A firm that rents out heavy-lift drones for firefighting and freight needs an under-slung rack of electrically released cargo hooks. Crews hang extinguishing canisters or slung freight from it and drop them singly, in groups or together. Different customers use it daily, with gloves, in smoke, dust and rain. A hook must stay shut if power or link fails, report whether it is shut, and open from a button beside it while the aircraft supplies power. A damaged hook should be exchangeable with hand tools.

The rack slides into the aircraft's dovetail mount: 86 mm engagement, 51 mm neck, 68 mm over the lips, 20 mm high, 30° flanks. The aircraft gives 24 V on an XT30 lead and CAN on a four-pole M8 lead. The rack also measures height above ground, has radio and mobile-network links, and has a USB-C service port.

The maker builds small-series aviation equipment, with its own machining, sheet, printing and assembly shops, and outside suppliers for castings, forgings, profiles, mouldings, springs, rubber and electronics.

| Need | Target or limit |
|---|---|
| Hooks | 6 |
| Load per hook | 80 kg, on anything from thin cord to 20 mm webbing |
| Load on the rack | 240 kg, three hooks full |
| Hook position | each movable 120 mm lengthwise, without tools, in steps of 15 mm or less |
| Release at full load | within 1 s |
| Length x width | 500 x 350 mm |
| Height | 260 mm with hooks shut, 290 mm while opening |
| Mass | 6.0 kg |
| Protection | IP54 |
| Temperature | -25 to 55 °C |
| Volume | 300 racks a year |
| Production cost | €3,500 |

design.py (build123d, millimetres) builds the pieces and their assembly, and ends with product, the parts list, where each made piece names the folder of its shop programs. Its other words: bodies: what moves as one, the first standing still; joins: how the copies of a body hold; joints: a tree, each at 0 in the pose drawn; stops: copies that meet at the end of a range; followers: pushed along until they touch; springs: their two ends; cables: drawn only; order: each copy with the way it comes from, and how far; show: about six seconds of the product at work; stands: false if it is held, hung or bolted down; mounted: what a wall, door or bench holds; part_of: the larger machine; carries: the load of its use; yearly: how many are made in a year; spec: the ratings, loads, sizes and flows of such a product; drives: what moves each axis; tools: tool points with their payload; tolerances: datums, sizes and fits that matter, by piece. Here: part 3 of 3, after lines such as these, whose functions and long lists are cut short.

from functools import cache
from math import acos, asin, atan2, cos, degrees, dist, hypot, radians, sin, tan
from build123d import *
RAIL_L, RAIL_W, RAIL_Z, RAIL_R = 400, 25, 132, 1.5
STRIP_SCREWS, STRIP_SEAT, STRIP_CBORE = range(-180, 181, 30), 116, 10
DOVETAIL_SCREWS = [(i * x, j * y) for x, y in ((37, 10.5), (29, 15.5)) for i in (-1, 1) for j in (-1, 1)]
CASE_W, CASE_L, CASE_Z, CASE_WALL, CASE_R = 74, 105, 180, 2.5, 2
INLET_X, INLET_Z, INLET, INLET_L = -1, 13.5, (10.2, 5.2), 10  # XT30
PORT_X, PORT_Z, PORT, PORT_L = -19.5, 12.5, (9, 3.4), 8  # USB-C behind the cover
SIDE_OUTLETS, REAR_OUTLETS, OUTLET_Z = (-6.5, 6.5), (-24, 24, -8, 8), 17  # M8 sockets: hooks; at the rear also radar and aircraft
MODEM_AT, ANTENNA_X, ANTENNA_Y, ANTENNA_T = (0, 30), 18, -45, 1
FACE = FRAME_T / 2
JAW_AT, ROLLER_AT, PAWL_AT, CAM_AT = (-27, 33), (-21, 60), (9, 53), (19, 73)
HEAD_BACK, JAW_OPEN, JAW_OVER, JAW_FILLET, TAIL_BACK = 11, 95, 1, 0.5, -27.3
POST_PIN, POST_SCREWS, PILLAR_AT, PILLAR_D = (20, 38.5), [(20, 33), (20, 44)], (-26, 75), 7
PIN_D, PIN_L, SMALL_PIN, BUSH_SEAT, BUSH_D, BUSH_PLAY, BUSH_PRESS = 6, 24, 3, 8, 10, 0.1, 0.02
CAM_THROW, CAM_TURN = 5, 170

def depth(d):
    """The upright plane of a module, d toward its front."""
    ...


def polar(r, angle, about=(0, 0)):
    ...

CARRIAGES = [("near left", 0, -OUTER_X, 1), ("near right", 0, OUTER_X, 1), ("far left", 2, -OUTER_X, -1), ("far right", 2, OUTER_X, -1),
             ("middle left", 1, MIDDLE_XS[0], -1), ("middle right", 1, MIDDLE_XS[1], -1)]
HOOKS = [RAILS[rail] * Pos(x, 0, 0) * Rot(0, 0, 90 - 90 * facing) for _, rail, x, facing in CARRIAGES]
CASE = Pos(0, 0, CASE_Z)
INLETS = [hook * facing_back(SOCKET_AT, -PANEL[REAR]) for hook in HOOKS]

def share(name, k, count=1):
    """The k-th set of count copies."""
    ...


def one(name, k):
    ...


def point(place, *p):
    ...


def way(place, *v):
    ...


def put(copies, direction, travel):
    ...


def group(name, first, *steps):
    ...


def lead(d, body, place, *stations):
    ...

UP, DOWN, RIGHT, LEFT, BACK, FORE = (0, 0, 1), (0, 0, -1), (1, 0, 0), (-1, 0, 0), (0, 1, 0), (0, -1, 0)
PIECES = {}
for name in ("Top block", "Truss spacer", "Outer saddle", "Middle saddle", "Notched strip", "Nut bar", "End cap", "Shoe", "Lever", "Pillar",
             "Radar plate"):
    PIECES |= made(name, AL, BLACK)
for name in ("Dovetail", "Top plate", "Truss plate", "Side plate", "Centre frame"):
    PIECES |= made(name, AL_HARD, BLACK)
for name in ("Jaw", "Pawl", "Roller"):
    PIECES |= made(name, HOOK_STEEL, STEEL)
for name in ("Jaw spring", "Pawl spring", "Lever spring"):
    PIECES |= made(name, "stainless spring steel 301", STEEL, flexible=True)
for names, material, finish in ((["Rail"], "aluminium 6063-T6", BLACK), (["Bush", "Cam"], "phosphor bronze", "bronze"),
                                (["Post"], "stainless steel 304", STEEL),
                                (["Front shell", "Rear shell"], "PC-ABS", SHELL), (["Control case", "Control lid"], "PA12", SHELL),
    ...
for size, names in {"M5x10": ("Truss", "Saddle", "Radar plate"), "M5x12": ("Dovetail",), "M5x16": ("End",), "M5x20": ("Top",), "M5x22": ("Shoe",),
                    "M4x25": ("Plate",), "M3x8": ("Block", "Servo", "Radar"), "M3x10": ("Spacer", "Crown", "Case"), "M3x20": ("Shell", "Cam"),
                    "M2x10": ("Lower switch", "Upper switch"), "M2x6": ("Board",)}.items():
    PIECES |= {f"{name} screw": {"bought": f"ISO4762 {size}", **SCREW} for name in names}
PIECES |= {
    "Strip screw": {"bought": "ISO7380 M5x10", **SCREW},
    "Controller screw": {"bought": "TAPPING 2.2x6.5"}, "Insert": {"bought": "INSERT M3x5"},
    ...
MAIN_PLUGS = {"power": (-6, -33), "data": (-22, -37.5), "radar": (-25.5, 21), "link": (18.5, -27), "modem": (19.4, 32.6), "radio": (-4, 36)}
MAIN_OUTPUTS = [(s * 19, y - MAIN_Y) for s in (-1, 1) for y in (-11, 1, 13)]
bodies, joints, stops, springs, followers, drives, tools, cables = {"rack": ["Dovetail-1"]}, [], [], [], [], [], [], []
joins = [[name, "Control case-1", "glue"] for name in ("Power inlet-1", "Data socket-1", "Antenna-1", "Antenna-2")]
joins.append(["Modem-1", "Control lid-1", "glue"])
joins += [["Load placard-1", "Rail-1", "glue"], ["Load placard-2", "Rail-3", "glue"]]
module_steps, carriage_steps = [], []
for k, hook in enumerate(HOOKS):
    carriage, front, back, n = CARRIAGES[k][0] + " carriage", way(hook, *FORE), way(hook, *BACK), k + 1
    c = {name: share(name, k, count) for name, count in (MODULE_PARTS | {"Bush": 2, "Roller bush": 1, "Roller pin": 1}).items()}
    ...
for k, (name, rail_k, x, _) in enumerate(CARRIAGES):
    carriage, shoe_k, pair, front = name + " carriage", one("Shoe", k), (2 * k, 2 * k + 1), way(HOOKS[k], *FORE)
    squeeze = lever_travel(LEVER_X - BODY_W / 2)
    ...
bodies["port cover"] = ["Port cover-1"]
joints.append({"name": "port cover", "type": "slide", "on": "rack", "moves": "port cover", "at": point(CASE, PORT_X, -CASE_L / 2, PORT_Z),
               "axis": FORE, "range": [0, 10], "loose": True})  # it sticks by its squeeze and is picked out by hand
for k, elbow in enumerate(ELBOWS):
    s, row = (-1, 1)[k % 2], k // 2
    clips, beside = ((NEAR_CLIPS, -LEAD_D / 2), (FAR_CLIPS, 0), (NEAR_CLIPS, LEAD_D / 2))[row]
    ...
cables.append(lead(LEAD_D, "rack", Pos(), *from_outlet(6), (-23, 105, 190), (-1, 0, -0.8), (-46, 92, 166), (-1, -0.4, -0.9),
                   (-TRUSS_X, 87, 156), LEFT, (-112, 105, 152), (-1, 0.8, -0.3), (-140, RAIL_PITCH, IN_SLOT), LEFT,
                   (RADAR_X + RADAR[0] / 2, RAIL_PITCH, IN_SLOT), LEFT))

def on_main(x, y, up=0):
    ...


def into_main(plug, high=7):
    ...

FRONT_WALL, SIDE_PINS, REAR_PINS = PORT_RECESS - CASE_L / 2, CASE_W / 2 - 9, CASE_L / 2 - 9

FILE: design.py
for s, outputs, x in ((-1, MAIN_OUTPUTS[:3], REAR_OUTLETS[0]), (1, MAIN_OUTPUTS[3:], REAR_OUTLETS[1])):
    cables += [lead(2.2, "rack", CASE, (s * SIDE_PINS, y, OUTLET_Z), (-s, 0, 0), on_main(*plug), DOWN) for y, plug in zip(SIDE_OUTLETS, outputs)]
    cables.append(lead(2.2, "rack", CASE, (x, REAR_PINS, OUTLET_Z), FORE, (s * 20.5, 24, 23), (0, -1, 0.1), *into_main(outputs[2])))
for x, plug, over in zip(REAR_OUTLETS[2:], ("radar", "link"), (((-15, 32, 20), (-1, -0.6, 0.1)), ((8, 0, 22), FORE))):
    cables.append(lead(2.2, "rack", CASE, (x, REAR_PINS, OUTLET_Z), FORE, *over, *into_main(MAIN_PLUGS[plug], 4)))
for s in (-1, 1):  # the supply plug lies flat, and its two wires loop over it under the lid
    x, y, z = on_main(MAIN_PLUGS["power"][0], MAIN_PLUGS["power"][1] - s * 2, 4.5)
    cables.append(lead(1.6, "rack", CASE, (INLET_X + s * 2.5, FRONT_WALL + INLET_L + 2, INLET_Z), BACK, (x + 19, y, z + 11), RIGHT,
                       (x + 24.5, y, z + 5.5), DOWN, (x + 19, y, z), LEFT, (x, y, z), LEFT))
ANTENNA_FEEDS = [(s * ANTENNA_X + 7, ANTENNA_Y + 2, CASE_WALL + ANTENNA_T) for s in (-1, 1)]
cables += [
    lead(1.2, "rack", CASE, (PORT_X, FRONT_WALL + PORT_L, PORT_Z), BACK, (PORT_X - 1.5, -36, 15), BACK, on_main(*MAIN_PLUGS["data"]), DOWN),
    *[lead(1.2, "rack", CASE, (16, MODEM_AT[1] + 6 - s, 24.5), RIGHT, on_main(MAIN_PLUGS["modem"][0] + 1 + s, MAIN_PLUGS["modem"][1]), DOWN)
      for s in (-1, 1)],
    lead(1.1, "rack", CASE, (16, MODEM_AT[1] - 8, 25), RIGHT, (27, 12, 24), FORE, (26, -24, 21), (0, -1, -0.3), ANTENNA_FEEDS[1], (0, -0.6, -1)),
    lead(1.1, "rack", CASE, on_main(*MAIN_PLUGS["radio"], 3.2), (-1, -1, 0.5), (-11, 26, 14), FORE, (-11, -30, 14), FORE,
         ANTENNA_FEEDS[0], (0, -0.6, -1))]

frame_steps = []
for k in range(3):
    nuts, bolts = share("Slot nut", k, 6), share("Saddle screw", k, 6)
    clips = ([put(share("Twin lead clip", 0, 2), BACK, 10)], [], [put(share("Lead clip", 0, 2), FORE, 10)])[k]
    saddles = ["@middle saddle 1", "@middle saddle 2"] if k == 1 else share("Outer saddle", k // 2, 2)
    frame_steps.append(group(
        f"rail {k + 1}", one("Rail", k), put(one("Nut bar", k), LEFT, RAIL_L), put(nuts[::2], LEFT, 130), put(nuts[1::2], RIGHT, 130),
        put(one("Notched strip", k), DOWN, 20), put(share("Strip screw", k, len(STRIP_SCREWS)), DOWN, 25),
        *[put(saddle_k, UP, 35) for saddle_k in saddles], *clips, put(bolts[:2], UP, 30), put(bolts[2:4], FORE, 20), put(bolts[4:], BACK, 20)))
truss_steps = []
for k in range(2):
    (left, right), dowels, blocks = share("Truss plate", k, 2), share("Truss dowel", k, 4), share("Top block", k, 2)
    joins += [[dowel, holder, "press"] for dowel, holder in zip(dowels, blocks + 2 * [one("Middle saddle", k)])]
    frame_steps[:0] = [group(f"middle saddle {k + 1}", one("Middle saddle", k), put(dowels[2:], LEFT, 30))]
    frame_steps += [group(f"block {2 * k + i + 1}", blocks[i], put(dowels[i], LEFT, 30)) for i in range(2)]
    frame_steps.append(group(f"truss {k + 1}", left, put(share("Truss spacer", k, 8), RIGHT, 10),
                             *[put(f"@block {2 * k + i + 1}", RIGHT, 10) for i in range(2)],
                             put(share("Spacer screw", 2 * k, 8) + share("Block screw", 2 * k, 4), LEFT, 15)))
    truss_steps += [{"put": [f"@truss {k + 1}"], "path": [[-25, 0, 0], [0, 0, 70]]}, put(share("Crown screw", 2 * k, 2), LEFT, 15),
                    {"put": [right], "path": [[10, 0, 0], [0, 0, 70]]},
                    put(share("Spacer screw", 2 * k + 1, 8) + share("Block screw", 2 * k + 1, 4) + share("Crown screw", 2 * k + 1, 2), RIGHT, 15)]
SOCKET_WAYS = [LEFT] * 2 + [RIGHT] * 2 + [BACK] * 4
frame_steps += [
    group("lid", "Control lid-1", put("Modem-1", DOWN, 10)),
    group("controller", "Control case-1", {"put": share("Antenna", 0, 2), "path": [[0, 0, 4.5], [0, 12, 0], [0, 0, 30]]},
          put("Power inlet-1", FORE, 20), {"put": ["Data socket-1"], "path": [[0, 12, 0], [0, 0, 30]]},
          put("Port cover-1", FORE, 10), put("Main board-1", UP, 30), put(share("Controller screw", 0, 4), UP, 30),
          *[step for i, out in enumerate(SOCKET_WAYS, len(INLETS)) for step in (
              put(one("Socket seal", i), out, 5), put(one("Socket", i), out, 15),
              {"put": [one("Socket nut", i)], "path": [[-10 * v for v in out], [0, 0, 25]]})],
          put("Case gasket-1", UP, 10), put("@lid", UP, 15)),
    group("top", "Top plate-1", put("Dovetail-1", UP, 10), put(share("Dovetail screw", 0, len(DOVETAIL_SCREWS)), UP, 30),
          put("@controller", DOWN, 10), put(share("Case screw", 0, 4), DOWN, 40)),
    group("radar", "Radar plate-1", put("Radar-1", FORE, 10), put(share("Radar screw", 0, 2), BACK, 15)),
    {"put": ["@rail 2"]}, *truss_steps, put("@rail 1", DOWN, 20), put("@rail 3", DOWN, 20),
    *[put(share("Truss screw", i, 4), (LEFT, RIGHT)[i % 2], 15) for i in range(4)], put("Slot nut-20", LEFT, 35), put("Slot nut-19", LEFT, 20),
    put("@top", UP, 40), put(share("Top screw", 0, 8), UP, 25),
    *[put(one("Straight plug", i), out, 70) for i, out in enumerate(SOCKET_WAYS[:-1])], put("Socket cap-1", BACK, 10)]
closing_steps = [put([one(name, 2 * k + i) for k in range(3)], (LEFT, RIGHT)[i], 25) for name in ("End cap", "End screw") for i in (0, 1)]
closing_steps += [put("@radar", BACK, 30), put(share("Radar plate screw", 0, 2), BACK, 15)]
closing_steps += [put("Load placard-1", FORE, 10), put("Load placard-2", BACK, 10)]
closing_steps += [{"put": [one("Angled plug", k)], "path": [way(hook, 0, 8, 0), [0, 0, -130]]} for k, hook in enumerate(HOOKS)][::-1]

SQUEEZED = {joint["name"]: joint["range"][1] for joint in joints if joint["name"].startswith("lever")}


def each(joint, hooks, value):
    return {f"{joint} {n}": value for n in hooks}


ALL = range(1, 7)

product = {
    "name": "BYT-six-hook cargo release rack",
    "yearly": 300,
    "pieces": PIECES,
    "bodies": bodies, "joins": joins, "joints": joints, "stops": stops, "followers": followers, "springs": springs,
    "drives": drives, "tools": tools, "cables": cables,
    "order": frame_steps + module_steps + carriage_steps + closing_steps,
    "show": [{"move": SQUEEZED, "seconds": 0.4},
             {"move": {name + " slide": travel for (name, *_), travel in zip(CARRIAGES, (30, -30, 30, -30, -60, 20))}, "seconds": 1.2},
             {"move": dict.fromkeys(SQUEEZED, 0), "seconds": 0.3},
             *[{"move": each(joint, pair, angle), "seconds": 0.45} for pair in ((1, 2), (5, 6), (3, 4))
               for joint, angle in (("cam", CAM_TURN), ("jaw", JAW_OPEN))],
             {"move": each("jaw", ALL, 0), "seconds": 1}, {"move": each("cam", ALL, 0), "seconds": 0.4}],
    "carries": [{"on": [one("Jaw", k)], "newtons": 785} for k in (1, 2, 4)],  # three full hooks: 240 kg on the mount
    # Both pivot pins enter frame and side plate at once: each piece has its pair of bores reamed in one set-up.
    "tolerances": {name: {"general": "ISO 2768-mK",
                          "datums": [point(face, *polar(PILLAR_D / 2, 0, PILLAR_AT)),
                                     *[point(face, *polar(PIN_D / 2, 0, p), inward) for p in (JAW_AT, PAWL_AT)]],
                          "features": [{"at": point(face, *p, inward), "size": "H7", "position": 0.02, "ra": 0.8} for p in (JAW_AT, PAWL_AT)]}
                   for name, face, inward in (("Centre frame", depth(FACE).location, -2), ("Side plate", Pos(), 2))},
    "stands": False, "mounted": ["Dovetail-1"], "part_of": "heavy-lift drone",
    "spec": {"size": [None, None, 239], "grams": 7100, "volts": 24, "ip": 54,  # the latch chamber is open, and drains
             # the nose's draw-in, and dry friction in the roller's bush and the pawl's pivot, with 80 kg at the far end of the bar
             "work": [{"drive": "cam 1", "by": "motor", "out": "pawl 1", "travel": 25, "newtons": 3650, "rated": 1700}]},
}
